A toy brand that sells online wants a magnetic vehicle-combining robot for children from four years up. Five vehicles (an aircraft, a tank, a boat, an armoured car and a truck) play on their own and stack into one standing robot. The robot is posed by hand, picks up small things with one hand, fires two missiles, and has light and sound.

Children pull the units apart and join them again many times a day, on carpets and hard floors. They should also be able to take the arms and legs off with the brand's blunt toy driver, a cross with blades 8 mm across and 1.5 mm thick. The toy travels to the home in a parcel, with no shop to check it first. Limp joints, loose bits in the box and a silent toy are what buyers send back.

The maker is a general toy factory with sewing, printing, die casting, moulding, sheet and wire forming, electronics and packing lines. It has the usual regional suppliers of motors, fasteners, magnets, paper, paint and plating.

| Need | Target or limit |
|---|---|
| Yearly volume | 100,000 |
| Size, standing as a robot with its upper arms hanging | at most 310 wide, 250 deep, 320 high (mm) |
| Mass with cells | at most 750 g |
| Pull to part two units | at most 15 N |
| Lifted by its top unit | the robot stays whole |
| Load in the hand | 20 g at arm's length, with the pose kept |
| Missile energy | at most 0.08 J (ISO 8124-1) |
| Supply | 4.5 V; cells reached only with a tool (EN IEC 62115) |
| Secure parts | nothing small but a missile, and no magnet, comes free under a 90 N pull (EN 71-1) |
| Drop | 850 mm onto a hard floor, still working |

---

## What the needs come to

At the mass limit the whole toy weighs 0.75 × 9.81 = 7.4 N. A joint between units must carry that when the toy is lifted, yet part below 15 N. The claw arm is about 170 mm from shoulder to jaw tip, so 20 g there asks 0.2 N × 170 mm = 0.034 Nm before the arm's own weight.

## Five vehicles, one body

| Choice | Option | At the brief's limits | Result |
|---|---|---|---|
| Stack | Car and truck as arms | about 150 g of vehicle at shoulder height | top-heavy |
| | Car and truck as feet, boat as pelvis, tank as chest, aircraft on top | the same mass on the floor | chosen |
| Joining | Magnets on flat faces | 11 N × 0.3 friction = 3.3 N sideways, against about 5.5 N at one hip when the toy is held by a foot | slides off |
| | Magnet inside a lobed plug | lobes take shear and twist | chosen |
| Taking limbs off | Steel screws into plastic | small, and the thread wears with each use | loses |
| | Coarse plastic shoulder screw and nut | suits the 8 mm driver | chosen |

The boat and the tank ride upside down in the robot. The tank's turret becomes the waist. The wings set the width at 280 mm, and the top gun sets the height at 285 mm.

The aircraft's wheels leave 1.2 mm under its belly socket, and the tank's wheels leave 0.9 mm under its studs when it rolls. Carpet pile is deeper, so there both drag; they need larger wheels, not in the model yet. In the robot the aircraft rests on four studs, with its wheels in notches, so it can't roll off the tank.

## Magnets that hold, and never come out

Each of the four couplings is a six-lobed plug, 17.9 mm across and 5.5 mm deep. A 10 × 4 mm N52 magnet sits behind a 1.1 mm skin on each side. A pair pulls with about 11 N, to be tested. Under the aircraft the studs stand 45 mm or more fore and aft of the magnet, which gives 11 N × 45 mm = 0.50 Nm against tipping forward or back.

Every magnet is shut in by an ultrasonic weld. The hip plug would be a small part with a magnet in it, so its pivot runs into the closed leg and is held there by a keyed retainer and a screw. The pelvis backs each hip socket with a rib, and a web braces the two ribs against each other.

## Limbs that stay where they are put

Hips and shoulders each use a sprung acetal disc, and ankles two. A disc clicks every 30° and holds about 0.28 Nm. An ankle at 45° is between clicks, on its stop. A disc needs a 19 mm face. The elbow's tongue is only 14 mm wide, so squeezed O-rings brake the elbows, and the wrists too. Link masses and holding torques are estimates, to be tested.

| Joint | Needed, Nm | Held, Nm |
|---|---|---|
| Shoulder | 0.2 N × 170 + 0.51 N × 85 mm = 0.08 | 0.28 |
| Elbow | 0.2 N × 143 + 0.4 N × 70 mm = 0.06 | 0.28 |
| Wrist | 0.2 N × 84 + 0.35 N × 40 mm = 0.03 | 0.19 |
| Both hips, leaning 30° | 4.7 N × 100 mm × 0.5 = 0.24 | 0.56 |
| Both ankles, leaning 30° | 5.2 N × 140 mm × 0.5 = 0.36 | 1.1 |

There are no motors or rolling bearings. Hips and shoulders turn on 9.9 mm plastic journals in 10.2 mm bores. The shoulder's journal is a bush keyed to the launcher's bracket, so a swinging arm can't undo its screw.

## A claw worked by one finger

Two like jaws are geared together. A red button opens them, and a spring under it shuts them. With 0.5 mm wire, 4.5 mm mean diameter and 11 coils the spring's rate is about 0.55 N/mm. Shut, it is squeezed 5 mm and gives 2.8 N. At the tips that is 2.8 × 12 / 2 / 33.5 = 0.5 N a jaw. Holding 20 g then needs a friction coefficient of 0.2.

## Missiles with little energy

A sprung latch rises 1.3 mm into the missile's neck, and the button pushes it clear. The launch spring falls from about 3.8 N to 0.5 N over 15 mm, so from the latch it gives 2.15 N × 15 mm = 0.032 J. A missile pushed fully home, 1.2 mm further, gets about 4 N × 1.2 mm more, or 0.04 J in all. The missile's nose is rounded at 3.5 mm.

The missile is 67 mm long. At 53 mm it would fit the small-parts cylinder, which some markets forbid for any projectile. The cylinder measures √(31.7² + 57.1²) = 65.3 mm from corner to corner, so 67 mm can't lie inside it. The added length is all in the head, in front of the launcher, so the latch, the spring and the energy stay as they are.

## Light and sound in one unit

Everything electric lies in the aircraft, so no wire crosses a joint or a coupling. Three LR44 cells weigh 6 g. Three AAA cells would weigh about 35 g, high at the tail. The price is life: at about 45 mA, button cells give far less than their rated 110 mAh. The run time must be measured, and larger cells fitted if the brand finds it short.

Lamps stand on posts in the lower shell and their leads lie in a comb, so the upper shell lifts off free. The cells' plug has three ways and the others two, so it fits no other socket.

## What each piece is made of

At 100,000 a year moulds suit nearly everything. The shells have walls of about 1.2 mm and about 1° of draft, and split so that most draw straight.

| Pieces | Material | Process and what it asks |
|---|---|---|
| Shells, limbs, wheels, buttons, plugs | ABS | injection moulding; side cores where flanks, cross holes, brackets or grooves need them |
| Toy screws (6), key screws (8) | ABS | injection moulding; split jaws for the thread |
| Toy nuts, detent discs, latches, plungers, retainers, bushes | acetal | injection moulding; they slide or flex |
| Missiles / tyres | PP / TPE | injection moulding |
| Canopy, lenses | PC | injection moulding; they pass light |
| Axles | steel C10C | cold formed from 2 mm wire, knurled, nickel plated |
| Springs | 301 stainless | coiled |
| Cell contacts | phosphor bronze | stamped and bent, nickel plated |
| Board | FR4 | machine placed |

Bought: 8 magnets, 9 O-rings, 69 tapping screws, cells, speaker, three lamps, switch, connectors, and the door's screw, washer and insert.

## Building it and opening it

1. Weld in the magnets, and press the wheels on their axles.
2. Close each leg over its nuts, hip pivot and retainer, and screw it into its foot.
3. Close the pelvis and the chest, and screw the waist to the chest.
4. Fit the aircraft's lower shell, test light and sound, then close it.
5. Screw on the launchers, then the arms.
6. Stack the units and load the missiles.

Mating shells, keepers or spacers shut in the twelve acetal nuts, so these stay when their screws are out. The two wrist nuts lie in open sockets and can drop out once their screws are out. The cell door hooks in at the front and has one captive screw. Tapping screws open the shells for repair.

The toy driver turns only the six toy screws at the shoulders and ankles. The hip plates, chest covers, launchers and wrists are held by eight key screws, alike but for a socket for a 5 mm hexagon key. It is 6 mm across its corners, so the driver's 8 mm blades can't enter. With the toy's cross in them, a child could free the hip plates, the chest's screw collars, and a nut and O-ring at each wrist.

## Against the brief

| Target | Verdict |
|---|---|
| Size | met: 280 × 220 × 285 mm against 310 × 250 × 320, and about 230 deep with the forearms level |
| Mass | to be tested: the link budget is 580 g, a piece-by-piece estimate 667 g |
| Pull to part | about 11 N, to be tested |
| Lifted by top unit | 11 N against at most 7.4 N, to be tested |
| 20 g, pose kept | torques have margin on estimate; grip to be tested |
| Missile energy | met: 0.032 J from the latch, about 0.04 J with the missile pushed fully home, against 0.08 J |
| Supply | met: 3 × 1.5 = 4.5 V, door screwed shut |
| 90 N pull, drop | pull missed with a limb off, as small parts then lie loose; the rest to be tested |
| 100,000 a year | moulding suits it; cavities, cycle times and cost to be worked out |
| Daily parting and posing | not shown: wear of plugs, discs and O-rings to be tested |
| Parcel | not shown: packing to be designed, clear of the sound button, and drop-tested |

Weak spots, all still open:

- Lifted by one foot, the robot may unplug at the hip. The rest weighs about 5.5 N. Its centre is about 41 mm from the coupling, because the other leg hangs on the far side, so it asks 0.23 Nm. The magnet gives 11 N × 11 mm = 0.12 Nm. Even 15 N would give only 0.17 Nm, so the hip needs a catch, or the brand's word that it may part.
- The robot stands on free wheels and rolls on a slope. Its feet need a brake, which isn't drawn yet.
- An arm must be opened to rise past its launcher, and the claw's arm bent to swing back past the leg. With its shoulder 30° forward, the claw meets a loaded missile about 8° before the elbow is fully bent. A foot folds fully only with its leg swung back. The brand has yet to say whether these limits suit it.
- The arms hang below the aircraft's wheels, so they come off before it rolls, with one screw each. Swung straight forward, with the saw turned up, they would clear the floor by about 10 mm, but whether the aircraft then tips on its nose is to be tested.
- With an arm off, or a leg out of its foot, the screws and click discs lie loose. They are small parts and can be lost. Before release these must be held in their pieces and pass a 90 N pull. That adds mould work, and how a held screw backs out of its nut and a held disc still springs has to be worked out. The model doesn't have this yet.
- The heads of the chest's two key screws stand proud of their collars. Whether fingers can loosen them is to be tested. If so, the heads must be sunk.
- Before tools are cut the 67 mm missile must be fired to test it, and cleared by a test house.

design.py (build123d, millimetres) builds the pieces and their assembly, and ends with product, the parts list, where each made piece names the folder of its shop programs. Its other words: bodies: what moves as one, the first standing still; joins: how the copies of a body hold; joints: a tree, each at 0 in the pose drawn; stops: copies that meet at the end of a range; loops: pins that close a linkage; couples: gears, screws, belts and cables; followers: pushed along until they touch; rolls: how it runs on the floor; springs: their two ends; cables: drawn only; order: each copy with the way it comes from, and how far; show: about six seconds of the product at work; along: threaded on before the wire is fixed; bends: pressed aside as the other moves; yearly: how many are made in a year; spec: the ratings, loads, sizes and flows of such a product; drives: what moves each axis; tools: tool points with their payload. Part 1 of 4:

FILE: design.py
"""Five-in-one magnetic combining robot toy: an aircraft, a tank hull, a boat, an armoured car and a truck, all moulded, posed by hand."""

import math
from bisect import bisect
from collections import namedtuple
from functools import cache
from itertools import accumulate

from build123d import *


# An outline is a list of corners (u, v) or (u, v, radius): (x, y) seen along z, (y, z) along x, (x, z) along y.
# A fixing is a set of tapping screws: where they stand, the level under their heads, the way they drive, their axis, their length.
Fixing = namedtuple("Fixing", "spots head way on length")
# A stop is a curved lug in a curved slot: its radius, its width, and the angle from its middle to the centre of each end.
Stop = namedtuple("Stop", "radius width span")

# ---- mouldings
WALL, LIGHT_WALL, DRAFT, PLAY = 1.2, 1.1, 1.0, 0.15
PANE, GLASS, CAB_WALL = 0.25, 0.5, 1.5  # depths of sunk panels and of window panes, and the wall behind these
SCREW_D, PILOT_D, CLEAR_D, BOSS_D, WELL_D, WELL_BORE, NEST = 2.3, 1.9, 2.6, 4.6, 7.2, 5.0, 0.8  # shell screws

# ---- axes, as (y, z)
ANKLE, HIP, SHOULDER, ELBOW, WRIST = (0, 53), (24, 123), (19, 215), (19, 188), (-33, 160)
FOOT_X, ARM_X, POD_X = 48, 76, 56
TOE_UP, TOE_DOWN, WEAPON_UP, WEAPON_DOWN, GUN_SWING = 45, 45, 158.5, 32.5, 48.5  # where the pieces meet
HIP_SWING, SHOULDER_BACK, SHOULDER_FORWARD, WRIST_SWING = 30, 30, 90, 30
ELBOW_BENT, ELBOW_MOST = 62, 90

# ---- toy screws, nuts and detents
TOY_HEAD_D, TOY_HEAD_H = 12, 6
HEX_SOCKET = 5.2  # takes a 5 mm hexagon key, and is too small for the toy driver's 8 mm blades
TOY_SHANK_D, TOY_GRIP, TOY_THREAD_D, TOY_THREAD, TOY_PITCH = 7.6, 12, 6, 6.5, 2.5
TOY_ROOT_D, TOY_GROOVE, TOY_TURN_AT = 4.4, 0.6, -4  # a nut has one thick turn, good for 540 N, so that two straight cores form it
TOY_HOLE, TOY_SINK = TOY_SHANK_D + 2 * PLAY, TOY_HEAD_D + 4 * PLAY
NUT_FLATS, NUT_H = 10.6, 5.5
NUT_KEPT = NUT_FLATS / math.sqrt(3) + 2 * PLAY  # from a nut's axis to the keeper that shuts its cage
DISC_D, DISC_BORE, DISC_T, DISC_GAP, KEY_W, KEY_DEPTH = 19, 10.2, 1.3, 2, 2.4, 0.6
JOURNAL_D, JOURNAL_BOSS, BUSH_FLANGE_D, BUSH_FLANGE_T = DISC_BORE - 2 * PLAY, 13, 14.5, 1.5  # hips and shoulders turn on fixed journals
CLICKS, CLICK, CLICK_PRELOAD, CLICK_CREST, CLICK_FLANK = 12, 0.6, 0.15, 0.2, 50  # a disc holds about 0.28 Nm
CLICK_RUN = 1 / math.tan(math.radians(CLICK_FLANK))
HIP_STOP, SHOULDER_STOP, WRIST_STOP, STOP_PLAY = Stop(12.2, 4, 5), Stop(12.2, 4, 10), Stop(8.2, 2.2, 14), 0.2

# ---- magnetic couplings
MAGNET_D, MAGNET_H, SKIN, PLUG_H, CAP_H, CAP_D = 10, 4, 1.1, 5.5, 1.6, 13.4  # grade N52: a pair pulls with 11 N through both skins
POCKET_D = MAGNET_D + 0.2
LOBE_TIP, LOBE_ROOT, LOBES = 10.4, 6.6, 6
WELD_R, WELD_H, WELD_ROOM = (5.6, 6.2), 0.25, 0.2  # the energy director round each magnet, and the room over the magnet after welding
DOWEL_R, DOWEL_D, DOWEL_L = 7.2, 1.5, 2  # a dowel in each lobe clocks the hip's pivot on its plug
WAIST_PLUG_Y, AIRCRAFT_PLUG_Y, AIRCRAFT_PLUG_Z, PULL_OFF, LIFT_OFF = -16, 8, 189.8, 12, 100

# ---- feet
WHEEL_D, WHEEL_W, HUB_D, TRACK, AXLE_D, AXLE_L, AXLE_CHAMFER = 22, 9, 13, 74, 2, 68, 0.3
WHEEL_BORE, BARB_Z = AXLE_D - 0.03, 6.5  # pressed on the axle's knurl until its end meets the bore's floor
HUB_BOSS, END_PLAY = 0.6, 0.3  # a thrust boss keeps each tyre off the chassis
KEEPER_NOTCH = 0.6  # depth of the notch with which each keeper's tip straddles its axle
FLOOR_Z, BED_Z, DECK_T = 7.5, 35, WALL
CAR_AXLES, TRUCK_AXLES = (-57, 21), (-36, 44)
CAR_PLAN = [(37, -94, 7), (35, -38), (32, -33), (32, -24), (35, -19), (35, 62, 6)]
CAR_RIM = [(-99, 18.5), (70, 18.5), (70, FLOOR_Z), (-76, FLOOR_Z), (-99, 13)]
CAR_CAB_SIDE = [(-89.5, 0), (-88.5, 39), (-84, 45), (-68, 60.5), (-41, 60.5), (-20, 40), (-18, 0)]
CAR_CAB_FRONT = [(29.5, 0), (28, 36), (24, 43), (17.5, 64)]
CAR_CAB_PLAN = [(22, -95), (31, -84), (31, -10)]
CAR_SCREEN = [(-16.8, 46.5, 1.5), (16.8, 46.5, 1.5), (14.4, 60), (-14.4, 60)]
CAR_WINDOWS = [[(-81, 44.2), (-69, 44.6), (-75, 49.5)], [(-72.5, 51), (-65, 45), (-47, 48.5), (-57, 57.5), (-66.5, 57.5)],
               [(-44, 49.5), (-35, 51), (-43, 57.5), (-53, 57.5)]]
CAR_DOOR, TRUCK_TREADS = (-62, -43), (-71, -68, -65)
FENDER = [(-25, 0), (-15.5, 33, 3), (15.5, 33, 3), (25, 0)]
ARCH = [(-19.5, 0), (-12, 27.5, 2), (12, 27.5, 2), (19.5, 0)]
TRUCK_PLAN = [(24, -93, 10), (37, -74, 10), (37, 68, 5)]
TRUCK_RIM = [(-99, 25), (-63, 25), (-53, 33), (75, 33), (75, FLOOR_Z), (-72, FLOOR_Z), (-99, 15)]
TRUCK_CAB = {20: [(20, -89, 13), (30, -68, 13), (31, -40, 2)], 37: [(19.5, -87.5, 13), (25.5, -67, 13), (26, -40.3, 2)],
             57: [(17, -72.5, 10), (20, -56, 10), (20.3, -40.7, 2)], 60: [(14.8, -68, 8), (17.3, -54, 8), (17.5, -41, 2)]}
TRUCK_COLLAR = [(32, 0), (31, 46), (21, 61.5)]
TRUCK_SCREEN_Z, TRUCK_SCREEN_END, TRUCK_BROW = 39.5, -52, [(17.4, -75, 10.5), (20.7, -57.5, 10.5), (21, -40)]
CHEEK = [(-28, 0), (-22, 38), (-3, 72, 10), (13, 52, 8), (15, 0)]
REAR_BOX = (24, 47, 53)  # from y, to y, top
CAR_ROOF, TRUCK_ROOF = (-67, -43, 60.5), (-66, -45.5, 60)  # from y, to y, seat
CAR_SCREWS = Fixing([(x, y) for x in (-15, 15) for y in (-80, 50)], 20, 1, "z", 8)
TRUCK_SCREWS = Fixing([(x, y) for x in (-12, 12) for y in (-77, 59)], 21, 1, "z", 8)

# ---- legs
LEG_HALF = 11
KEEL_Z = ANKLE[1] - (ANKLE[1] - BED_Z) / math.cos(math.radians(TOE_UP))  # where the two flats cross that stop the ankle on the bed
LEG = [(-19.5, KEEL_Z + 19.5, 4), (14.5, 135.5, 13), (38, 135.5, 11.5), (25.5, KEEL_Z + 25.5, 6), (0, KEEL_Z, 20)]
KEEL_STRUTS, BED_RIBS = [((-18, 43.6), (-6.3, 55.3)), ((23, 49), (6.3, 54))], (-6.5, 12.5)  # carry the ankle's stops
LEG_WINDOW = [(-8, 75.5, 2), (10, 75.5, 2), (21, 109, 2.5), (26.5, 109, 2.5), (20.5, 64, 3), (15, 62.5, 3)]
LEG_PANEL = [(-2.5, 79, 1), (7.5, 79, 1), (17.5, 109, 1), (9, 109, 1)]
LEG_PANEL_RIBS = (1, 4.2)
LEG_FOOT, LEG_LEAN = (-21.5, 42), 21  # where the front face starts, and its lean
CATCH_AT = (20, 86)  # the two blue catches, along the front face
LEG_SCREWS = Fixing([(9, 70), (11.5, 103)], -2, 1, "x", 8)
LEG_DOWEL, LEG_DOWEL_D, LEG_DOWEL_L = (25.5, 132.3), 2.4, 3.5  # ties the halves together above the hip
HIP_BOSS_X = -5.5  # where the hip's retainer bears, inside the leg
CHEEK_IN = LEG_HALF + DISC_GAP
CHEEK_OUT = LEG_HALF - WALL + TOY_GRIP

# ---- pelvis and waist
PELVIS_HALF, PELVIS_SEAM, PELVIS_TOP, PELVIS_FLOOR, PELVIS_FRONT, PELVIS_BACK = 33, 111, 136, 108, -64, 41
PELVIS_SIDE = [(PELVIS_FRONT, 100), (PELVIS_FRONT + 0.7, PELVIS_TOP, 8), (PELVIS_BACK - 0.7, PELVIS_TOP, 4), (PELVIS_BACK, 100)]
CABIN_SIDE = [(-45, 115), (-41, 88), (-35, 76, 3), (-17, 76, 3), (-10, 90), (6, 90, 3), (14, 115)]
LUG_SIDE = [(-60, 115), (-59.5, 87, 8), (-42, 87, 6), (-38, 115)]
SCOOP, SCOOP_DEPTH = [(11.5, -70), (10, -52, 5)], 2.2
LUG_HOLE, BEACON_Y = (-51, 96), -28
LUG_HALF, LUG_WALL = 8.3, 1.7  # the eye's walls are too thick to trap a finger (ISO 8124-1)
HIP_WEB_T, HIP_WEB_DIP = 1, (4, 118)  # a web braces the ribs behind the hip sockets against each other; (x, z) of its lowest corner
PLATE_AT, PLATE_T, PLATE = (-54, 125), 8.5, [(-9.5, -31, 6), (9.5, -31, 6), (9.5, 10, 8), (-9.5, 10, 8)]
PLATE_PEG, PLATE_PEG_D = 10.5, 3  # keeps the plate from turning
PELVIS_SCREWS = Fixing([(x, y) for x in (-27, 27) for y in (-30, 2)], 116, 1, "z", 8)
WAIST_SEAM, WAIST_TOP = 147, 160
WAIST_PLAN = [(7, -49), (7.5, -45.5), (20, -42.5), (29, -32), (29, -12), (23, -4), (23, 0), (27, 2), (27, 22)]
SIDE_GUN_AT = (29, -24)
WAIST_SCREWS = Fixing([(-17, -28), (17, -28), (0, 14)], 146, 1, "z", 8)
DECK_HATCH = [(-17, -19.5, 3), (17, -19.5, 3), (17, -1, 3), (-17, -1, 3)]  # between the tank's turret and its hull
DECK_SCREWS = Fixing([(0, -36), (0, 4)], WAIST_TOP - LIGHT_WALL, 1, "z", 8)

# ---- chest
CHEST_HALF, CHEST_SEAM, CHEST_TOP, CHEST_FRONT, CHEST_BACK = 31, 188, 190.5, -52, 62
CHEST_SIDE = [(CHEST_FRONT - 0.2, 200), (CHEST_FRONT + 0.5, WAIST_TOP, 3), (26, WAIST_TOP), (CHEST_BACK - 0.5, 165, 5), (CHEST_BACK + 0.2, 200)]
CHEST_RIBS, CHEST_SCREW_AT, CHEST_PORTS, PORT_D = (17, 24.5), (-12, 168), [(-32, 168.5), (52, 175)], 9
COVER_T, COVER = 4, [(-44, 157, 6), (-42, 187, 9), (-10, 190, 20), (64, 188, 9), (64, 163, 9), (20, 157, 20)]
CHEST_NUT_X = 26
CHEST_SCREWS = Fixing([(s * x, y) for s in (-1, 1) for x, y in ((11, -29), (19, 48))], 176, 1, "z", 8)
TANK_AXLES, TANK_AXLE_Z, SHORT_AXLE_L = (-23, 33), 186.7, 54  # the tank's wheels stand out of the lid, under the aircraft
STUD_D, STUD_TOP, SEATS = 4.4, 195.3, [(s * 26, y) for s in (-1, 1) for y in (-39, 53)]

# ---- aircraft; rows are y, half width, bottom, top
AIR_SEAM, AIR_HALF = 215, 48
HULL = [(-66, 50, 198, 231), (-20, 52, 196, 237), (25, 52, 196, 240), (55, 44, 196.5, 238), (80, 34, 198, 234), (102, 24, 203, 227)]
HUMP = [(-55, 27, 222, 250), (0, 29, 222, 255.5), (40, 22, 222, 254), (70, 13, 222, 247), (94, 8, 222, 236)]
CANOPY_SPLIT = [(-80, 200), (-38, 200), (7, 260), (-80, 260)]
COCKPIT, COCKPIT_Z = [(10, -42, 5), (14, -14, 3)], 226
LENS = [(21.5, -55.5), (39, -47), (40, -32), (34.5, -43), (22, -50.5)]
# The lamps stand on posts in the lower shell, so that no wire ties the shells together: place, and the way that the post opens
LAMPS = {"left lamp": ((30, -49, 217), 180), "right lamp": ((-30, -49, 217), 0), "green lamp": ((0, -28, 223.5), 90)}
LAMP_HOLE, LAMP_LEAD, COMB_Y, COMB_Z, COMB_SLOTS = 6, (1.25, 4), -8, 207, (9, -9, 0)
TAIL_Y, FLANK_SLOT = 101, (-38, -14)
FIN = [(64, 230), (66, 247), (93, 272, 3), (99.6, 272, 2), (100.5, 219), (90, 219)]
ENGINE_AT, ENGINE_R, ENGINE_L, ENGINE_WALL, PYLON_HALF = (25, 72, 249), 12, 28, 1.7, 2.1
ROLLER_Y, ROLLER_Z, ROLLER_D, ROLLER_W, ROLLER_BOSS, ROLLER_BORE = (-22, 25), 199, 19, 6, 1.2, 4.8
ROLLER_X, TANK_ROLLER_X = AXLE_L / 2 - ROLLER_BORE, SHORT_AXLE_L / 2 - ROLLER_BORE  # the wheels' inner faces
BELLY_Z = 190.7  # the mouth of the aircraft's socket, 1.2 clear of the floor when it rolls
POD_SCREW_AT, POD_KEY = (-2, AIR_SEAM), (24, 31, 211, AIR_SEAM)
GUN_AT, GUN_SEAT_T = (0, 18, 257), 2.2
AIR_SCREWS = Fixing([(s * x, y) for s in (-1, 1) for x, y in ((20, -33), (30, 0), (28, 62))], 217, 1, "z", 8)
CANOPY_SCREWS = Fixing([(0, -36), (0, -19)], COCKPIT_Z - WALL, 1, "z", 8)

# ---- electrics
CELL_D, CELL_H, CELLS = 11.6, 5.4, 3  # IEC LR44
BAY_Y, BAY_HALF, BAY_Z, BAY_TOP, DOOR_T = 74, 11, 195, 210.6, 1.6
CELL_Z = BAY_Z + DOOR_T + PLAY + CELL_D / 2
DOOR = [(-13, 63, 2), (13, 63, 2), (13, 90, 2), (-13, 90, 2)]
CONTACT_T, CONTACT_W, CONTACT_R, CONTACT_ROOT, CONTACT_TAIL, CONTACT_LEAN, CONTACT_FLARE, CONTACT_LIP = 0.25, 6, 0.6, 10, 21, 12, 45, 3
CONTACT_FREE = 6  # degrees further in with no cells: a contact gives 1 mm, and still presses on the shortest cells
SPEAKER_Y, SPEAKER_Z, SPEAKER_D, SPEAKER_H = 44, 199.5, 27, 5
BOARD_AT, BOARD_W, BOARD_L, BOARD_T, BOARD_R = (0, 45, 216), 46, 24, 1.2, 2
SWITCH_Y, SWITCH_H, SWITCH_TRAVEL, CAP_FLANGE_Z, CAP_TOP_Z = 51, 7, 0.3, 248, 254
CAP_FLANGE_T, CAP_LIFT, CAP_CUP, STEM_D = 1.2, 0.7, 2.8, 3.5
SOCKETS = {"cells": (12, 8), "speaker": (-12, 8), "left lamp": (9, -8), "right lamp": (-9, -8), "green lamp": (0, -8)}
SOCKET_H, PLUG_TOP, PIN_PITCH = 6, 8, 2  # JST PH: 3 ways for the cells, so that their plug fits no other socket, and 2 for the rest
BOARD_SCREWS = Fixing([(-19, 45), (19, 45)], BOARD_AT[2] + BOARD_T, -1, "z", 8)
CONTACT_SCREWS = Fixing([(-15, BAY_Y), (15, BAY_Y)], BAY_TOP + CONTACT_T, -1, "z", 6)
DOOR_SCREW_AT, DOOR_SCREW_D, DOOR_SCREW_L, DOOR_NECK_D, DOOR_NECK_L = (0, 85.5), 2.5, 8, 1.9, 5.2  # captive, as EN IEC 62115 asks of a cell door
INSERT_D, INSERT_L, WASHER_D, WASHER_BORE, WASHER_T, DOOR_HOOK = 3.5, 4, 5, 2, 0.5, 2.4
INSERT_Z = BAY_Z + DOOR_NECK_L

# ---- launchers and wings, about the pod's own middle plane
POD_HALF, POD_SEAM, BORE_Z, POD_FRONT, POD_BACK = 16.5, 246.5, 250, -28, 41
POD_SECTION = [(11.3, 233.5), (16.3, 238.5), (POD_HALF, POD_SEAM), (16.2, 261.5), (11.2, 266.5)]
POD_SIDE = [(POD_FRONT + 0.4, 225), (POD_FRONT, POD_SEAM), (POD_FRONT + 0.4, 270), (POD_BACK - 8, 270), (POD_BACK - 0.3, 261), (POD_BACK, POD_SEAM),
            (POD_BACK - 0.4, 225)]
BRACKET_IN, BRACKET_OUT, BRACKET_WALL = AIR_HALF - POD_X, 9, 1.9
BRACKET = [(-25, 240), (-15, 225), (-12, 204.5, 9), (36, 204.5, 9), (38, 240)]
BRACKET_BAND = [(-16.1, 227), (-14.6, 218), (-13.4, 218), (-14.6, 225)]
FACE_HALF, FACE_T, DOME_PITCH, DOME_D, FACE_SLOT = 17.3, 6.5, 17.2, 10, (13.3, 15.3, 4.3)
BUTTON_Y, BUTTON_HALF, BUTTON_TOP, BUTTON_TRAVEL = (-7, 16), 7, 271, 2.5
MISSILE_D, MISSILE_TIP, MISSILE_TAIL, NECK_D = 6, -53, 14, 3.4  # 67 long: the small-parts cylinder is 65.3 from corner to corner
WARHEAD_D, WARHEAD_L = 8, 22.5  # the head ends where the guide begins
LATCH_Y, LATCH_T, LATCH_FOOT, STROKE, PLUNGER_L = -4, 2.4, 243, 15, 6.5
LATCH_HALF, LATCH_SEAT, LATCH_RIM, BUTTON_RIB = 5, 8, 1.4, 1.1  # the latch's tongue, its socket in the button
GUIDE_D, GUIDE_END = 9.2, -9  # the tube that holds the missile down on the latch
TONGUES, TONGUE_T, TONGUE_EAR = [(-14, -1), (20, 28)], 3.2, 1.5
FACE_NECK, FACE_LUG = 4.7, 7  # half widths where the pod closes on its face
POD_SCREWS = Fixing([(-12, -20.5), (12, 34)], 244.3, 1, "z", 8)
WING = [(14, -25, 52, 232.8, 258.5), (44, -3, 58, 236, 256), (68, 21, 64, 240, 253), (84, 43, 69, 242.5, 251)]  # x, y from, y to, z from, z to
WING_RIBS, WING_WALL = (24, 39.5, 56, 69), 1.2
WING_SCREWS = Fixing([(23, 8), (52, 36)], POD_SEAM - WALL, 1, "z", 6)

# ---- turrets, about the post under the base
TURRET_PLAN = [(16, -14, 2), (16, 15, 2), (10, 22, 2)]
TURRET_SIDE = [(-14.5, 0), (-13.5, 14), (-4, 25.5), (16, 25.5), (21.5, 19), (22.5, 0)]
TURRET_FRONT = [(16.5, 0), (15.5, 14), (8, 27)]
BARREL_Z, MANTLET_Y, MANTLET_R, NECK_R = 11, -17, 9, 5
RING_CORD, RING_ROOM = 1.5, 1.2  # greased O-rings that brake the guns, and the room that they are squeezed into
MANTLET_WALL = 2
NECK_L = MANTLET_WALL + RING_ROOM
DOG, DOG_H = (1.5, 3.3, 0.7), 1.4  # two dogs key each retainer, so that turning can't undo its screw: radii and half width
POST_D, POST_L, RETAINER_D, RETAINER_T = 10, GUN_SEAT_T + RING_ROOM, 13.4, 1.8
BARREL_L, ARM_TURRET_AT = 37, (96, -31, 145)
WEAPON_HALF = 5.5
WEAPON = [(0, -7, 1), (0, 7, 1), (-20, 7, 30), (-40, 12, 2), (-49, 10.5, 2), (-50, 6), (-54, 4, 2), (-54, -3, 2), (-51, -5), (-50, -9.5, 2), (-30, -9, 40)]
WEAPON_PANEL = [(-4, -4.8, 1), (-4, 4.8, 1), (-21, 4.9, 25), (-40, 9.6, 4), (-48.5, 7, 4), (-48.5, -7.4, 3), (-30, -7, 30)]
WEAPON_TEETH = [(-12 - 4 * k, 6.8 + max(k - 2, 0)) for k in range(7)]  # blunt, along the hollow edge
TURRET_SCREWS = Fixing([(-9, -6), (9, -6), (0, 15)], 7.5, 1, "z", 8)
WEAPON_SCREWS = Fixing([(-12, 0), (-40, 0.5)], -3.2, 1, "x", 6)

# ---- arms, about the arm's own middle plane
ARM_HALF, TONGUE_HALF, TONGUE_R = 9, 3.5, 7
UPPER_ARM = [(6.5, 182, 4), (31.5, 182, 4), (31.5, 231.5, 9), (6.5, 231.5, 9)]
FOREARM = [(5, 183.5, 1.5), (-19, 184, 22), (-44.5, 168, 12), (-44.5, 148, 7), (-24, 148, 10), (12, 170.5, 3)]
FOREARM_BADGE = [(-19, 167, 1), (-4, 173, 1), (3, 167, 1), (-11, 160, 1)]
FOREARM_DIMPLE = (6, 171.5)
WRIST_NUT_FLATS, MOUNT_D, MOUNT_L = 13.9, 19, 23.5
ARM_RING_D, ARM_RING_ROOM, ARM_RING_SEAT = 8, 1.15, 11.5  # dry O-rings hold an elbow with about 0.28 Nm, a wrist with 0.19
ARM_SCREWS = Fixing([ELBOW, (19, 201)], 0.2, 1, "x", 6)
FOREARM_SCREWS = Fixing([(-21, 174), (2, 174)], -3, 1, "x", 8)

# ---- claw, about its own axis, with y = 0 at the wrist
CLAW_RISE, RING_D, RING_T = 5, 22, 11
PALM_Y, PALM_HALF, PALM_H, NECK_HALF = (-61, -43), 19.5, 18.5, 11
CLAW_NECK = [(-50, -15), (-26, -15, 2), (-24, -9), (-17.5, -9, 2), (-17.5, 7, 2), (-24, 9), (-26, 15, 2), (-50, 15)]
JAW_PIVOT, JAW_HALF, JAW_OPEN, JAW_MOST = (-50, 15), 17.4, 28, 30
JAW = [(4.6, -4.4, 4), (4.6, 3, 3), (-2, 8, 2), (-21, 9.5, 3), (-34, -7, 1.5), (-33.5, -15), (-26.5, -15), (-20.5, -3.5, 2), (-12, -4.4)]
JAW_PLAN = [(JAW_HALF, 9), (JAW_HALF, -19), (JAW_HALF - 4, -36)]
JAW_HEEL = [(3.5, PALM_H - JAW_PIVOT[1]), (7, PALM_H - JAW_PIVOT[1]), (7, 5.4), (2.2, 7.4)]  # as it lies on the palm when fully open
JAW_TAIL, TAIL_R, JAW_MODULE, JAW_TEETH = (12, -5.5), 2, 1, 30
PUSHER_Y, PUSHER_HALF, PUSHER_SPRING_Y = (-38, -28.5), 2.2, -31.5
CLAW_RIBS = [[(-27.5, 2.4), (-18, 2.4), (-18, 3.8), (-27.5, 3.8)],
             [(-27.5, -9), (-18.5, -9), (-18.5, -6.3), (-24, -7.7), (-27.5, -7.7)]]  # in line with the two walls of the ring's arm
CLAW_SCREWS = Fixing([(-22, -1.5), (-64, 0)], -2.1, 1, "x", 6)
JAW_SCREWS = Fixing([(-14, 2.2)], -2, 1, "x", 8)

# ---- levels that follow from the sizes above
PLATE_NUT_X = PELVIS_HALF + PLATE_T - TOY_HEAD_H - TOY_GRIP
POD_SCREW_X = AIR_HALF - WALL + TOY_GRIP
SHOULDER_SCREW_X = POD_X + BRACKET_OUT - BRACKET_WALL + TOY_GRIP
WRIST_SCREW_X = ARM_HALF + WALL - TOY_GRIP
NUTS = [(PLATE_NUT_X, PLATE_AT), (CHEST_NUT_X, CHEST_SCREW_AT), (AIR_HALF - WALL, POD_SCREW_AT), (SHOULDER_SCREW_X - TOY_GRIP, SHOULDER)]
SPACER_L, BUSH_L = 2 * (LEG_HALF - WALL - NUT_H - PLAY), TOY_GRIP - BRACKET_WALL
MOUNT_PARTING = ARM_TURRET_AT[0] - ARM_X - ARM_HALF - 7
POD_ROOF, POD_FLOOR = POD_SECTION[-1][1] - WALL, POD_SECTION[0][1] + WALL
BUTTON_FLANGE = POD_ROOF - 1.4
FORK_Z = JAW_PIVOT[1] - JAW_TAIL[0] * math.sin(math.radians(JAW_OPEN)) + JAW_TAIL[1] * math.cos(math.radians(JAW_OPEN))
FORK_GAP, FORK_FLOOR = TAIL_R + 0.1, TAIL_R + 1.8

# ---- coil springs
LATCH_SPRING_Z, CLAW_SPRING_Z = 232, CLAW_NECK[0][1] + WALL + 0.05
LAUNCH_SPRING = {"wire": 0.55, "outer": 7.5, "active_coils": 11, "free_length": 41, "fitted_length": POD_BACK - WALL - MISSILE_TAIL - 2.1}
LATCH_SPRING = {"wire": 0.4, "outer": 4.6, "active_coils": 8, "free_length": 15, "fitted_length": LATCH_FOOT - LATCH_SPRING_Z}
CLAW_SPRING = {"wire": 0.5, "outer": 5, "active_coils": 11, "free_length": 24.5, "fitted_length": FORK_Z - FORK_FLOOR - CLAW_SPRING_Z}


# ======================================================================== features
def point(on, u, v, level):
    return Vector({"x": (level, u, v), "y": (u, level, v), "z": (u, v, level)}[on])


def facing(origin, way):
    """A place whose z points along way."""
    way = Vector(way)
    return Plane(origin, x_dir=(0, 1, 0) if abs(way.X) > 0.5 else (1, 0, 0), z_dir=way).location


def lateral(x, at, way):
    return facing((x, *at), (way, 0, 0))


def turn(u, v, angle, about=(0, 0)):
    c, s = math.cos(math.radians(angle)), math.sin(math.radians(angle))
    return about[0] + u * c - v * s, about[1] + u * s + v * c


def rect(u0, u1, v0, v1, r=0):
    return [(u0, v0, r), (u1, v0, r), (u1, v1, r), (u0, v1, r)]


def both(half):
    """A symmetric outline from its right half."""
    return [*half, *((-c[0], *c[1:]) for c in reversed(half))]


def shifted(corners, at, angle=0):
    return [(*turn(c[0], c[1], angle, at), *c[2:]) for c in corners]


def hexagon(flats, at=(0, 0)):
    return [turn(0, flats / math.sqrt(3), 60 * k, at) for k in range(6)]


def lobes(at=(0, 0)):
    return [(*turn(LOBE_ROOT if k % 2 else LOBE_TIP, 0, 180 * k / LOBES, at), 2.2 if k % 2 else 2) for k in range(2 * LOBES)]


def sketch(corners, level=0.0, on="z", inset=0.0):
    """The face inside an outline, with its corners rounded, moved in by inset."""
    spots = [Vector(c[0], c[1]) for c in corners]
    hand = math.copysign(1, sum(p.cross(q).Z for p, q in zip(spots, spots[1:] + spots[:1])))
    rounds = []
    for before, here, after, corner in zip(spots[-1:] + spots, spots, spots[1:] + spots[:1], corners):
        a, b = (here - before).normalized(), (after - here).normalized()
        here += Vector(-a.Y - b.Y, a.X + b.X) * (hand * inset / (1 + a.dot(b)))
        radius = corner[2] - inset * math.copysign(1, a.cross(b).Z * hand) if corner[2:] and corner[2] else 0
        half = math.radians(a.get_angle(b)) / 2
        reach, crown = radius * math.tan(half), radius / math.cos(half) - radius
        three = [here - a * reach, here + (b - a).normalized() * crown, here + b * reach] if radius > 0.55 else [here]
        rounds.append([point(on, p.X, p.Y, level) for p in three])
    edges = []
    for this, following in zip(rounds, rounds[1:] + rounds[:1]):
        if len(this) == 3:
            edges.append(Edge.make_three_point_arc(*this))
        if (following[0] - this[-1]).length > 1e-6:
            edges.append(Edge.make_line(this[-1], following[0]))
    return Face(Wire(edges))


def finish(solid, way, edge, bevel):
    rim = solid.faces().sort_by(Axis((0, 0, 0), way))[-1].edges()
    return solid.fillet(edge, rim) if edge else solid.chamfer(bevel, None, rim) if bevel else solid


def pad(corners, start, end, on="z", draft=DRAFT, inset=0.0, edge=0.0, bevel=0.0):
    """An outline extruded from start to end, narrowing by draft, with its far edge rounded or bevelled."""
    way = point(on, 0, 0, end - start)
    solid = Solid.extrude(sketch(corners, start, on, inset), way)
    if draft:
        sides = solid.faces().sort_by(Axis((0, 0, 0), way))[1:-1]
        solid = solid.draft(sides, Plane(point(on, 0, 0, start), z_dir=way), draft)
    return finish(solid, way, edge, bevel)


def peg(at, d, start, end, on="z", draft=0.5, edge=0.0, bevel=0.0):
    """A round pin of diameter d at start, narrowing by draft."""
    way, height = point(on, 0, 0, end - start), abs(end - start)
    base = Plane(point(on, *at, start), x_dir=point(on, 1, 0, 0), z_dir=way)
    solid = Solid.make_cone(d / 2, d / 2 - height * math.tan(math.radians(draft)), height, base) if draft else Solid.make_cylinder(d / 2, height, base)
    return finish(solid, way, edge, bevel)


def turned(profile, on="z", at=(0, 0)):
    """A profile of (radius, level) revolved about the axis through at."""
    if on == "x":
        face = sketch([(c[1], at[0] + c[0], *c[2:]) for c in profile], at[1], "z")
    else:
        face = sketch([(at[0] + c[0], *c[1:]) for c in profile], at[1], "z" if on == "y" else "y")
    return Solid.revolve(face, 360, Axis(point(on, *at, 0), point(on, 0, 0, 1)))


def through(corners, on="x", inset=0.0):
    """An outline run right through the piece."""
    return pad(corners, -300, 300, on, 0, inset)


def common(first, *others):
    for other in others:
        first = Compound(first.intersect(other).solids())
    return first.solids()[0] if len(first.solids()) == 1 else first


def united(first, *others):
    return Compound(first.fuse(*others).solids())


def less(first, *others):
    return Compound(first.cut(*others).solids())


def softened(solid, radius, above):
    return solid.fillet(radius, [e for e in solid.edges() if e.center().Z > above])


def remove(*solids):
    add(list(solids), mode=Mode.SUBTRACT)


def grow(*solids, within=None):
    add([common(s, within) for s in solids] if within else list(solids))


def arc_slot(centre, radius, width, angle_from, angle_to, start, end):
    """A curved bar with round ends, along x."""
    def spot(r, angle):
        return point("x", *turn(r, 0, angle, centre), start)

    def tip(angle, way):
        return point("x", *turn(radius, way * width / 2, angle, centre), start)

    inner, outer, middle = radius - width / 2, radius + width / 2, (angle_from + angle_to) / 2
    rim = [(spot(inner, angle_from), spot(inner, middle), spot(inner, angle_to)), (spot(inner, angle_to), tip(angle_to, 1), spot(outer, angle_to)),
           (spot(outer, angle_to), spot(outer, middle), spot(outer, angle_from)), (spot(outer, angle_from), tip(angle_from, -1), spot(inner, angle_from))]
    return Solid.extrude(Face(Wire([Edge.make_three_point_arc(*three) for three in rim])), Vector(end - start, 0, 0))


def stop_lug(stop, centre, angle, start, end):
    return arc_slot(centre, stop.radius, stop.width, angle - stop.span, angle + stop.span, start, end)


def stop_slot(stop, centre, angle_from, angle_to, start, end):
    """The track of a lug whose middle runs between two angles; it has play at its sides and none at its ends."""
    beyond = stop.span - math.degrees(STOP_PLAY / stop.radius)
    return arc_slot(centre, stop.radius, stop.width + 2 * STOP_PLAY, angle_from - beyond, angle_to + beyond, start, end)


def half_shell(corners, width, edge=1.5):
    """One half of a hollow limb, from its middle plane out to x = width."""
    side = math.copysign(1, width)
    grow(pad(corners, 0, width, "x", edge=edge))
    remove(pad(corners, -side, width - side * WALL, "x", inset=WALL))


def handed(fixing, hand):
    """A fixing along x, as it lies on the left (hand = 1) or the right limb."""
    return fixing._replace(head=hand * fixing.head, way=hand * fixing.way)


def screw_bosses(fixing, root, within=None, grip=WALL):
    """Bosses that stand on the wall at root, with the pilot holes of the screws."""
    tip = fixing.head + fixing.way * grip
    bosses = [peg(at, BOSS_D, tip, root, fixing.on, -0.5) for at in fixing.spots]
    bosses = [common(boss, within) for boss in bosses] if within else bosses
    heights = [boss.bounding_box().size.dot(point(fixing.on, 0, 0, 1)) - (4 if within else 0.7) for boss in bosses]
    grow(*bosses)
    remove(*(peg(at, PILOT_D, tip, tip + fixing.way * max(fixing.length - grip + 0.6, min(height, 11)), fixing.on) for at,
             height in zip(fixing.spots, heights)))


def screw_wells(fixing, face, within=None):
    """Wells that sink the screws from the outer face; the boss of the other half nests in the end of each."""
    way, on = fixing.way, fixing.on
    joint = fixing.head + way * WALL
    grow(*(peg(at, WELL_D, joint + way * NEST, face + way * WALL / 2, on, -0.5) for at in fixing.spots), within=within)
    remove(*(peg(at, WELL_BORE, fixing.head, face - way * 2, on, -0.5) for at in fixing.spots),
           *(peg(at, CLEAR_D, fixing.head - way, joint + way / 2, on, 0) for at in fixing.spots),
           *(peg(at, BOSS_D + 2 * PLAY, joint, joint + way * (NEST + 0.1), on, -3) for at in fixing.spots))


def screw_holes(fixing, thick=WALL):
    remove(*(peg(at, CLEAR_D, fixing.head - fixing.way, fixing.head + fixing.way * (thick + 0.5), fixing.on, 0) for at in fixing.spots))


def toy_screw_seat(at, face, floor, end):
    """A cup along x that sinks a key screw's head from face to floor, and guides its shank as far as end."""
    way = math.copysign(1, floor - face)
    grow(peg(at, TOY_SINK + 2.4, floor + way * WALL, face + way * WALL / 2, "x", -0.5), peg(at, TOY_HOLE + 3, floor, end, "x"))
    remove(peg(at, TOY_SINK, floor, face - way, "x", -0.5), peg(at, TOY_HOLE, end + way / 100, floor - way, "x", -0.5))


def thread_turn(level, inner, outer, backlash=0.0):
    """One turn of the toy thread's groove about z, between two radii."""
    def flank(r):
        return (TOY_GROOVE + r - TOY_ROOT_D / 2) / 2

    outline = [(inner, level - flank(inner)), (outer, level - flank(outer)), (outer, level + flank(outer) - backlash), (inner, level + flank(inner) - backlash)]
    return Solid.sweep(sketch(outline, 0, "y"), Wire([Edge.make_helix(TOY_PITCH, TOY_PITCH, outer, (0, 0, level))]), is_frenet=True)


def toy_thread(mouth):
    """The hole for a toy screw whose shoulder bears on the place mouth; a notch parts the ends of its one turn."""
    bore = TOY_THREAD_D / 2 + PLAY
    remove(mouth * peg((0, 0), 2 * bore, 0.1, -NUT_H - 0.1, draft=0))
    grow(mouth * thread_turn(TOY_TURN_AT, TOY_ROOT_D / 2 + PLAY, bore + 0.1, PLAY))
    remove(mouth * pad(rect(1.5, 3.5, -0.8, 0.8), 0.1, -NUT_H - 0.1, draft=0))


def nut_cage(at, face, way, root, within=None, above=5):
    """A pocket, open along z, for a toy nut that lies from x = face on toward way, with one corner on a rib."""
    y, z = at
    up = math.copysign(1, z - root)
    mouth, back, half = z + up * above, face + way * (NUT_H + 2 * PLAY), NUT_FLATS / 2 + 0.25
    corner = z - up * (NUT_FLATS / math.sqrt(3) + PLAY)
    block = pad(rect(face - way * 1.2, back + way * 1.2, y - half - 1.2, y + half + 1.2), mouth, root, draft=-0.5)
    grow(less(block, *(pad(rect(face - way * 0.13, back, y + s * 0.6, y + s * half), z + up * 6, root - up, draft=0.5) for s in (-1, 1))), within=within)
    notch = [(y - 3.5, z + up * 7), (y - 3.3, z - up * 3.3, 3.2), (y + 3.3, z - up * 3.3, 3.2), (y + 3.5, z + up * 7)]
    remove(pad(rect(face - way * 0.13, back, y - half, y + half), z + up * 6, corner, draft=0.5), pad(notch, back - way, back + way * 2.2, "x", 0))


def nut_keeper(x, y0, y1, z, root):
    """A rib on the other shell that shuts the cage of the nut whose axis lies at the level z."""
    return pad(rect(x - WALL / 2, x + WALL / 2, y0, y1), z + math.copysign(NUT_KEPT, root - z), root, draft=-0.5)


def clicks(at, face, way):
    """The grooves that a detent disc clicks into, in the face at x = face that looks toward way."""
    depth = CLICK - CLICK_PRELOAD + CLICK_CREST / 2 / CLICK_RUN
    half = (depth + 0.3) * CLICK_RUN
    groove = pad([(face + way * 0.3, -half), (face - way * depth, 0), (face + way * 0.3, half)], 5.8, DISC_D / 2 - 0.1, "y", 0)
    remove(*(Pos(0, *at) * Rot(360 * k / CLICKS, 0, 0) * groove for k in range(CLICKS)))


def key_groove(at, face, way, top=DISC_D / 2 - 0.2):
    """The groove that keys a detent disc."""
    remove(pad(rect(at[0] - KEY_W / 2 - 0.1, at[0] + KEY_W / 2 + 0.1, at[1] - DISC_D / 2 + 0.2, at[1] + top), face - way * KEY_DEPTH,
               face + way * 0.5, "x", 0))


def energy_director(on):
    """The ridge that an ultrasonic weld starts from; it is drawn as moulded, sunk in the rim that it melts into."""
    inner, outer = WELD_R
    return turned([(inner, 0), (inner + WELD_H, -WELD_H), (outer - WELD_H, -WELD_H), (outer, 0)], on)


def magnet_plug(at, face, way):
    """A lobed plug on the wall at z = face, with the magnet's pocket open to the inside, and the seat of its cap."""
    grow(pad(lobes(at), face, face + way * PLUG_H, bevel=0.5), peg(at, CAP_D + 1, face, face - way * WALL))
    remove(peg(at, POCKET_D, face + way * (PLUG_H - SKIN), face - way * (WALL + 0.1), draft=-0.5))


def magnet_socket(at, face, way, on="z", wall=True):
    """The socket for it, sunk from face toward way, with the magnet's pocket behind its floor."""
    floor = face + way * (PLUG_H + 0.1)
    back = floor + way * (SKIN + MAGNET_H + CAP_H)
    if wall:
        grow(pad(lobes(at), face, floor + way * 1.5, on, inset=-PLAY - 1.5))
    grow(peg(at, CAP_D, floor, back, on))
    remove(pad(lobes(at), face - way, floor, on, inset=-PLAY - 0.02), peg(at, POCKET_D, floor + way * SKIN, back + way, on, -0.5))


def section(x, y0, y1, z0, z1, n, mid, slope, side):
    """The outline across a sculpted shell on one side of its seam; n is 2 for an ellipse and more for a fuller shape."""
    y, half, high = (y0 + y1) / 2, (y1 - y0) / 2, (z1 if side > 0 else z0) - mid
    lean = min(slope * abs(high), 0.6 * half)
    turns = [k * math.pi / 200 for k in range(201)]
    rise = [abs(math.sin(t)) ** (2 / n) if 0 < k < 200 else 0 for k, t in enumerate(turns)]
    fine = [(y + (half - lean * r) * math.copysign(abs(math.cos(t)) ** (2 / n), math.cos(t)), mid + high * r) for t, r in zip(turns, rise)]
    run = [0, *accumulate(math.dist(a, b) for a, b in zip(fine, fine[1:]))]
    spots = [(bisect(run, s := run[-1] * k / 12) - 1, s) for k in range(1, 12)]
    inner = [[a + (b - a) * (s - run[i]) / (run[i + 1] - run[i]) for a, b in zip(fine[i], fine[i + 1])] for i, s in spots]
    ways = [Vector(0, -lean, way * high).normalized() * (run[-1] / 12) for way in (1, -1)]
    curve = Edge.make_spline([Vector(x, *p) for p in (fine[0], *inner, fine[-1])], ways, parameters=list(range(13)), scale=False)
    return Wire([curve, Edge.make_line((x, y0, mid), (x, y1, mid))])


def domed(row, depth, mid):
    x, y0, y1, z0, z1 = row
    y = (y0 + y1) / 2
    return [(x + depth * (1 - math.sqrt(1 - f * f)), y + (y0 - y) * f, y + (y1 - y) * f, mid + (z0 - mid) * f, mid + (z1 - mid) * f) for f in (0.12, 0.2, 0.3,
            0.4, 0.5, 0.6, 0.7, 0.8, 0.87, 0.93, 0.97, 0.99, 1)]


def evened(rows, count=36):
    """Rows at even steps, on curves that pass through the given ones without overshooting."""
    steps = [math.hypot(b[0] - a[0], max(abs(v - u) for u, v in zip(a[1:], b[1:]))) for a, b in zip(rows, rows[1:])]
    rates = [[(v - u) / h for u, v in zip(a, b)] for a, b, h in zip(rows, rows[1:], steps)]
    slopes = [rates[0], *([2 * p * q / (p + q) if p * q > 0 else 0 for p, q in zip(a, b)] for a, b in zip(rates, rates[1:])), rates[-1]]
    out = []
    for i in range(count):
        s, k = i * sum(steps) / (count - 1), 0
        while k < len(steps) - 1 and s > steps[k]:
            s, k = s - steps[k], k + 1
        t, h = s / steps[k], steps[k]
        out.append([(1 + 2 * t) * (1 - t) ** 2 * a + t * (1 - t) ** 2 * h * p + t * t * (3 - 2 * t) * b + t * t * (t - 1) * h * q for a, b, p,
                    q in zip(rows[k], rows[k + 1], slopes[k], slopes[k + 1])])
    return out


def sculpted(rows, mid, side, n, wall=0.0, nose=0, tail=0, at=Plane.XY):
    """A smooth half body lofted through rows (x, y0, y1, z0, z1), with domed ends; with wall, the room inside it."""
    def rate(k, i):
        a, b = rows[max(k - 1, 0)], rows[min(k + 1, len(rows) - 1)]
        return (b[i] - a[i]) / (b[0] - a[0])

    inner = [(r[0], *(r[i] + wall * math.hypot(1, rate(k, i)) * (1 if i % 2 else -1) for i in range(1, 5))) for k, r in enumerate(rows)]
    first = domed((inner[0][0] + wall, *inner[0][1:]), nose - wall, mid) if nose else inner[:1]
    last = domed((inner[-1][0] - wall, *inner[-1][1:]), wall - tail, mid)[::-1] if tail else inner[-1:]
    laid = evened(first + inner[1:-1] + last)
    near = [(laid[max(k - 1, 0)], laid[min(k + 1, len(laid) - 1)]) for k in range(len(laid))]
    steep = [min(math.hypot(1, max(abs(b[1] - a[1]), abs(b[2] - a[2])) / (b[0] - a[0])), 4) for a, b in near]
    seam = mid - side * (wall > 0) * wall / 3
    return Solid.make_loft([at * section(*r, n, seam, math.tan(math.radians(2)) * s, side) for r, s in zip(laid, steep)])


# ======================================================================== screws, detents and couplings
def shoulder_screw(*recess):
    """A plastic screw with a recess in its head; its shank bottoms on the nut."""
    tip = -TOY_GRIP - TOY_THREAD
    with BuildPart() as screw:
        grow(peg((0, 0), TOY_THREAD_D, -TOY_GRIP, tip, draft=0, bevel=0.5))
        for k in range(-2, 3):
            remove(thread_turn(TOY_TURN_AT - TOY_GRIP + k * TOY_PITCH, TOY_ROOT_D / 2, TOY_THREAD_D / 2 + 0.2))
        grow(peg((0, 0), TOY_HEAD_D, 0, TOY_HEAD_H, draft=1, edge=0.8), peg((0, 0), TOY_SHANK_D, 0, -TOY_GRIP))
        remove(*recess)
        remove(peg((0, 0), 4.2, 2.1, 1.5 - TOY_GRIP, draft=1))  # core
    return screw.part


def make_toy_screw():
    """A child turns it with the toy driver, to take an arm or a leg off."""
    return shoulder_screw(*(pad(shifted(rect(-4.4, 4.4, -1.1, 1.1), (0, 0), a), TOY_HEAD_H + 0.1, 2, draft=4) for a in (20, 110)),
                          peg((0, 0), 5, TOY_HEAD_H + 0.1, 2, draft=4))


def make_key_screw():
    """Holds what a child must not take off; only a hexagon key turns it."""
    return shoulder_screw(pad(hexagon(HEX_SOCKET), TOY_HEAD_H + 0.1, 2, draft=0.5))


def make_toy_nut():
    with BuildPart() as nut:
        grow(pad(hexagon(NUT_FLATS), 0, -NUT_H, draft=0.6, bevel=0.4))
        toy_thread(Location())
    return nut.part


def make_nut_spacer():
    """Lies between a leg's two nuts and keeps both in their pockets."""
    half = SPACER_L / 2
    with BuildPart() as spacer:
        grow(peg((0, 0), NUT_FLATS - 0.1, -half, half))
        remove(peg((0, 0), TOY_HOLE, -half, half))
    return spacer.part


def make_shoulder_bush():
    """The arm turns on it and never touches its screw; two dogs key it to the bracket at x = 0."""
    end = BUSH_L
    with BuildPart() as bush:
        grow(peg((0, 0), JOURNAL_D, end - BUSH_FLANGE_T, 0, "x"), peg((0, 0), BUSH_FLANGE_D, end - BUSH_FLANGE_T, end, "x", 2))
        grow(common(pad(rect(-KEY_W / 2, KEY_W / 2, -JOURNAL_D, JOURNAL_D), 0, 0.05 - KEY_DEPTH, "x", 0), peg((0, 0), JOURNAL_D - 0.2, 0, -1, "x")))
        remove(peg((0, 0), TOY_HOLE - 0.1, -KEY_DEPTH, end + 0.1, "x", -0.5))
    return bush.part


def make_detent_disc():
    """Stands on two keys and springs between them, where its two ridges click into the link."""
    under, outer, foot = DISC_GAP - DISC_T, DISC_D / 2 - 0.3, CLICK_CREST / 2 + (CLICK + 0.1) * CLICK_RUN
    with BuildPart() as disc:
        grow(peg((0, 0), DISC_D, under, DISC_GAP, draft=2))
        for s in (-1, 1):
            grow(pad(rect(-KEY_W / 2, KEY_W / 2, s * (DISC_BORE / 2 + 0.4), s * outer), under, -KEY_DEPTH, draft=0),
                 pad(both([(foot, DISC_GAP - 0.1), (CLICK_CREST / 2, DISC_GAP + CLICK)]), s * 6.1, s * outer, "x", 0))
        remove(peg((0, 0), DISC_BORE, under - 0.1, DISC_GAP + 0.1, draft=-2))
    return disc.part


def make_magnet_cap():
    """Welded over each magnet's pocket; z = 0 is the pocket's mouth."""
    with BuildPart() as cap:
        grow(peg((0, 0), CAP_D - 0.4, 0, 1.2, draft=2), peg((0, 0), MAGNET_D, 0, WELD_ROOM - CAP_H, draft=1, bevel=0.3), energy_director("z"))
        remove(peg((0, 0), 7.4, 1.3, 1.2 + WELD_ROOM - CAP_H, draft=2))
    return cap.part


def make_hip_socket():
    """Its mouth is at x = 0; the flange bears on the inside of the pelvis."""
    with BuildPart() as socket:
        grow(pad(rect(-13, 13, -10.4, 10.4, 2), -WALL - PLAY, -WALL - 1.5, "x"))
        magnet_socket((0, 0), 0, -1, "x")
        remove(less(pad(rect(-14, 14, -14, 14), -WALL - PLAY, 1, "x", 0), pad(lobes(), -WALL - 0.3, 2, "x", inset=-1.45)))
    return socket.part


def dowel_spots():
    return [turn(DOWEL_R, 0, 360 * k / LOBES) for k in range(LOBES)]


def make_hip_plug():
    with BuildPart() as plug:
        grow(pad(lobes(), 0, -PLUG_H, "x", bevel=0.5))
        remove(peg((0, 0), POCKET_D, SKIN - PLUG_H, 0.1, "x", -0.5), *(peg(at, DOWEL_D + 0.1, 0, -DOWEL_L - 0.5, "x") for at in dowel_spots()))
    return plug.part


def make_hip_pivot():
    """Welded on the plug, it shuts the magnet in. A retainer inside the closed leg holds it there, so that no small part with a magnet comes off."""
    face, end = FOOT_X - LEG_HALF - DISC_GAP - PELVIS_HALF, FOOT_X + HIP_BOSS_X - PELVIS_HALF
    back = SKIN + MAGNET_H + WELD_ROOM - PLUG_H
    with BuildPart() as pivot:
        grow(pad(both([(4.5, -15.5, 3), (11, -8, 5), (11, 11, 10.5)]), 0, face, "x"))
        key_groove((0, 0), face, 1)
        grow(peg((0, 0), JOURNAL_D + 0.1, 0.5, end, "x", bevel=0.3), stop_lug(HIP_STOP, (0, 0), -90, face - 0.5, face + DISC_GAP + WALL))
        remove(peg((0, 0), 7.4, -0.1, end - 3.5, "x"))
        grow(peg((0, 0), BOSS_D - 0.2, back, end - 3, "x", -0.5), *dogs(end, end + DOG_H, "x"))
        grow(energy_director("x"), *(peg(at, DOWEL_D, 0, -DOWEL_L, "x", bevel=0.2) for at in dowel_spots()))
        remove(peg((0, 0), PILOT_D, end, back + 1.8, "x"))
    return pivot.part


# ======================================================================== feet
def make_tyre():
    with BuildPart() as tyre:
        grow(turned([(HUB_D / 2, 0), (WHEEL_D / 2, 0, 1.2), (WHEEL_D / 2 - 0.1, WHEEL_W, 1.8), (HUB_D / 2, WHEEL_W)]))
        remove(turned([(HUB_D / 2 + 1, -1), (WHEEL_D / 2 - 1.4, -1), (WHEEL_D / 2 - 1.6, WHEEL_W - 1.6), (HUB_D / 2 + 1.1, WHEEL_W - 1.6)]))  # core
        with PolarLocations(0, 20):
            add(pad(rect(WHEEL_D / 2 - 0.6, WHEEL_D / 2 + 1, -0.6, 0.6), WHEEL_W + 1, WHEEL_W / 2, draft=1), mode=Mode.SUBTRACT)
    return tyre.part


def wheel_bore(mouth, floor):
    """A blind bore with a lead-in; the axle's end meets its floor."""
    r = WHEEL_BORE / 2
    remove(turned([(0, mouth), (r + 0.3, mouth), (r, mouth + 0.3), (r, floor), (0, floor)]))


def make_hub():
    """The tyre is stretched over its rim, and a barb bites into it."""
    with BuildPart() as hub:
        grow(turned([(0, -HUB_BOSS), (2.6, -HUB_BOSS), (2.7, 5), (HUB_D / 2 - 1.3, 5), (HUB_D / 2 - 1.2, 0), (HUB_D / 2 + 0.2, 0), (HUB_D / 2 + 0.26, BARB_Z),
                     (HUB_D / 2 + 0.45, BARB_Z), (HUB_D / 2, WHEEL_W - 0.3),
                     (HUB_D / 2 - 1.1, WHEEL_W - 0.3), (HUB_D / 2 - 1.8, 7), (2.6, 7), (2, 8.4), (0, 8.4)]))
        with PolarLocations(3.7, 5):
            add(peg((0, 0), 1.6, 8, 6.3), mode=Mode.SUBTRACT)
        wheel_bore(-HUB_BOSS, WHEEL_W - (TRACK - AXLE_L) / 2)
    return hub.part


def axle_rod(length):
    with BuildPart() as axle:
        with BuildSketch(Plane.XY.offset(-length / 2)):
            Circle(AXLE_D / 2)
        extrude(amount=length)
        chamfer(axle.edges().filter_by(GeomType.CIRCLE), AXLE_CHAMFER)
    return axle.part


def make_axle():
    return axle_rod(AXLE_L)


def make_short_axle():
    return axle_rod(SHORT_AXLE_L)

def axle_saddle(y, z, up=1):
    half = AXLE_D / 2 + PLAY
    return [(y - half - 0.3, z + up * 20), (y - half, z - up * half, 1.1), (y + half, z - up * half, 1.1), (y + half + 0.3, z + up * 20)]


def axle_keepers(spots, z, root, within, d=3.1):
    """Posts that bear on the axles; each has a notch, so that the turning axle can't drag its tip aside."""
    seat = AXLE_D / 2 + PLAY
    tip = z + math.copysign(seat - KEEPER_NOTCH, root - z)
    grow(*(less(peg((x, y), d, tip, root, draft=-0.5), peg((y, z), 2 * seat, x - d, x + d, "x", 0)) for x, y in spots), within=within)


def chassis(plan, rim, axles, fixing, arch_z):
    """A tub with a bumper all round, four wheel wells, and open saddles for the axles."""
    top, well_x = max(z for _, z in rim), TRACK / 2 - WHEEL_W - HUB_BOSS - END_PLAY - 0.2
    floor = [(y, z + LIGHT_WALL if z < 16 else 60) for y, z in rim[:1] + rim[-4:]]
    wells = [rect(s * well_x, s * 50, y - 14.5, y + 14.5) for s in (-1, 1) for y in axles]
    with BuildPart() as tub:
        outside = common(pad(both(plan), top, FLOOR_Z, edge=0), through(rim))
        grow(outside)
        remove(less(common(pad(both(plan), top + 1, FLOOR_Z, inset=WALL), through(floor)), *(pad(w, 0, arch_z, inset=-WALL) for w in wells)))
        ribs = [rect(-40, 40, y - LIGHT_WALL / 2, y + LIGHT_WALL / 2) for y in {y for _, y in fixing.spots}]  # tie the screws' wells to the rim
        ribs += [rect(x - LIGHT_WALL / 2, x + LIGHT_WALL / 2, y, 2 * y) for x, y in fixing.spots]
        grow(*(pad(rib, 16.5, FLOOR_Z, draft=-0.5) for rib in ribs),
             within=common(pad(both(plan), top, FLOOR_Z, inset=WALL / 2), through(rim, inset=LIGHT_WALL / 2)))
        remove(*(pad(w, 0, arch_z + 0.5) for w in wells))
        remove(*(pad(axle_saddle(y, WHEEL_D / 2), -well_x - 0.5, well_x + 0.5, "x", 0) for y in axles))
        screw_wells(fixing, FLOOR_Z, united(outside, pad(rect(-22, 22, -90, 70), 15, 40, draft=0)))
    return tub.part


def make_car_chassis():
    return chassis(CAR_PLAN, CAR_RIM, CAR_AXLES, CAR_SCREWS, CAR_RIM[0][1] + 0.5)


def make_truck_chassis():
    return chassis(TRUCK_PLAN, TRUCK_RIM, TRUCK_AXLES, TRUCK_SCREWS, 25)


def ankle_bracket(inset):
    """The cheeks that hold the leg, and the two lockers behind them."""
    y0, y1, top = REAR_BOX
    lean = ANKLE[1] * math.tan(math.radians(0.6))
    walls = [pad(rect(s * (CHEEK_IN - lean + 0.1 + inset / 3), s * (CHEEK_OUT + lean - 0.07), -40, 40), 0, 80, draft=0.6, inset=inset) for s in (-1, 1)]
    return [*(common(w, through(CHEEK, inset=inset)) for w in walls),
            *(pad(rect(s * 12, s * 23.5, y0 - 1, y1 + 1, 0 if inset else 2), 0, top - inset, inset=inset, edge=0 if inset else 0.8) for s in (-1, 1))]


def ankle_pin(side, reach=CHEEK_OUT + 4):
    return peg(ANKLE, TOY_HOLE, side * (CHEEK_IN - 1), side * reach, "x", -0.5)


def roof_pegs(roof):
    return [(x, (roof[0] + roof[1]) / 2) for x in (-8, 8)]


def foot_fittings(axles, fixing, roof, within):
    screw_bosses(fixing, 62, within)
    grow(*(pad(rect(-CHEEK_IN - 1, CHEEK_IN + 1, y - 0.55, y + 0.55), BED_Z - 8, BED_Z - WALL / 2, draft=-0.5) for y in BED_RIBS))
    axle_keepers([(x, y) for x in (-23.5, 23.5) for y in axles], WHEEL_D / 2, 62, within)
    remove(ankle_pin(-1), ankle_pin(1), *(peg(at, 3.2, roof[2] + 1, roof[2] - 3) for at in roof_pegs(roof)))
    for s in (-1, 1):
        key_groove(ANKLE, s * CHEEK_IN, -s, 14)
        remove(pad(rect(s * 15.5, s * 20, REAR_BOX[0] + 6, REAR_BOX[1] - 5), REAR_BOX[2] + 1, REAR_BOX[2] - PANE))


def car_cab(inset):
    return common(through(CAR_CAB_SIDE, inset=inset), through(both(CAR_CAB_FRONT), "y", inset), pad(both(CAR_CAB_PLAN), -5, 70, inset=inset - 0.5))


def car_blocks(inset):
    width = pad(rect(-35, 35, -99, 70), -5, 70, inset=inset)
    return [car_cab(inset * CAB_WALL / WALL) if inset else softened(car_cab(0), 1.5, 10),
            pad(rect(-26.5, 26.5, -40, 56, 5), 0, BED_Z - inset, inset=inset, edge=0 if inset else 2),
            *(common(through(shifted(FENDER, (y, 0)), inset=inset), width) for y in CAR_AXLES), *ankle_bracket(inset)]


def make_car_body():
    """The armoured car of the left foot."""
    seat = CAR_RIM[0][1]
    with BuildPart() as body:
        grow(*car_blocks(0), pad(both(CAR_PLAN), seat - 1, seat + DECK_T, inset=0.8))
        grow(pad(rect(-22, 22, -91.3, -87, 1), seat, 30, edge=0.6), *(pad(rect(s * 6.5, s * 15, -92.3, -90), seat, 26.5) for s in (-1, 1)))  # lamp panel
        grow(pad(rect(-19.5, 19.5, -91.7, -90), seat, 27.5))  # the lamps' bar runs down to the deck
        grow(*(pad(rect(x - 0.7, x + 0.7, -89.5, -88), 29, 37.5) for x in range(-15, 16, 6)))  # grille bars
        for s in (-1, 1):
            grow(pad(rect(s * 24, s * 31, -86.5, -80, 1.5), seat, 31.5, edge=0.8), pad(rect(s * 25, s * 29.5, -17, -11, 1.5), seat, 32, edge=0.8),
                 common(through([(39, seat), (39, 31, 1), (55, 29, 8), (56, seat)]), pad(rect(s * 25, s * 30, 30, 60), seat, 40)))
        remove(*car_blocks(WALL), through(CAR_RIM), through(rect(-99, 99, -9, 15)), pad(rect(-20.6, 20.6, -90, -86), seat - 1, 28.3))
        remove(*(pad(rect(s * 24, s * 28.6, y0, y1), seat - 1, top) for s in (-1, 1) for y0, y1, top in ((-15.6, -12.4, 30.5), (44, 53, 26.5))),
               *(pad(rect(s * 15.1, s * 20, -24, -18), 30, 37.4) for s in (-1, 1)))
        remove(*(pad(shifted(ARCH, (y, 0)), s * 27, s * 40, "x", 0) for s in (-1, 1) for y in CAR_AXLES))
        skin = less(car_cab(-1), car_cab(GLASS))
        brow = through(rect(-69.7, 0, 0, 70))
        remove(less(common(skin, pad(CAR_SCREEN, -99, -66, "y", 0)), brow),
               *(common(skin, pad(w, s * 18, s * 40, "x", 0)) for s in (-1, 1) for w in CAR_WINDOWS))
        remove(*(common(skin, pad(rect(s * 24.4, s * 30, y - 0.4, y + 0.4), 36.5, 44, draft=-1)) for s in (-1, 1) for y in CAR_DOOR))
        foot_fittings(CAR_AXLES, CAR_SCREWS, CAR_ROOF, united(*car_blocks(WALL / 2)))
    return body.part


def truck_cab(inset):
    """The rounded cab: a skirt, the wrap-round screen, and a crown that rolls over into the roof."""
    rings = [sketch(both(TRUCK_CAB[z]), z - inset * sink, inset=inset * pull).outer_wire() for z, sink,
             pull in zip(sorted(TRUCK_CAB), (0, 0.3, 0.7, 1), (1, 1, 0.7, 0.3))]
    return Solid.make_loft(rings, ruled=True)
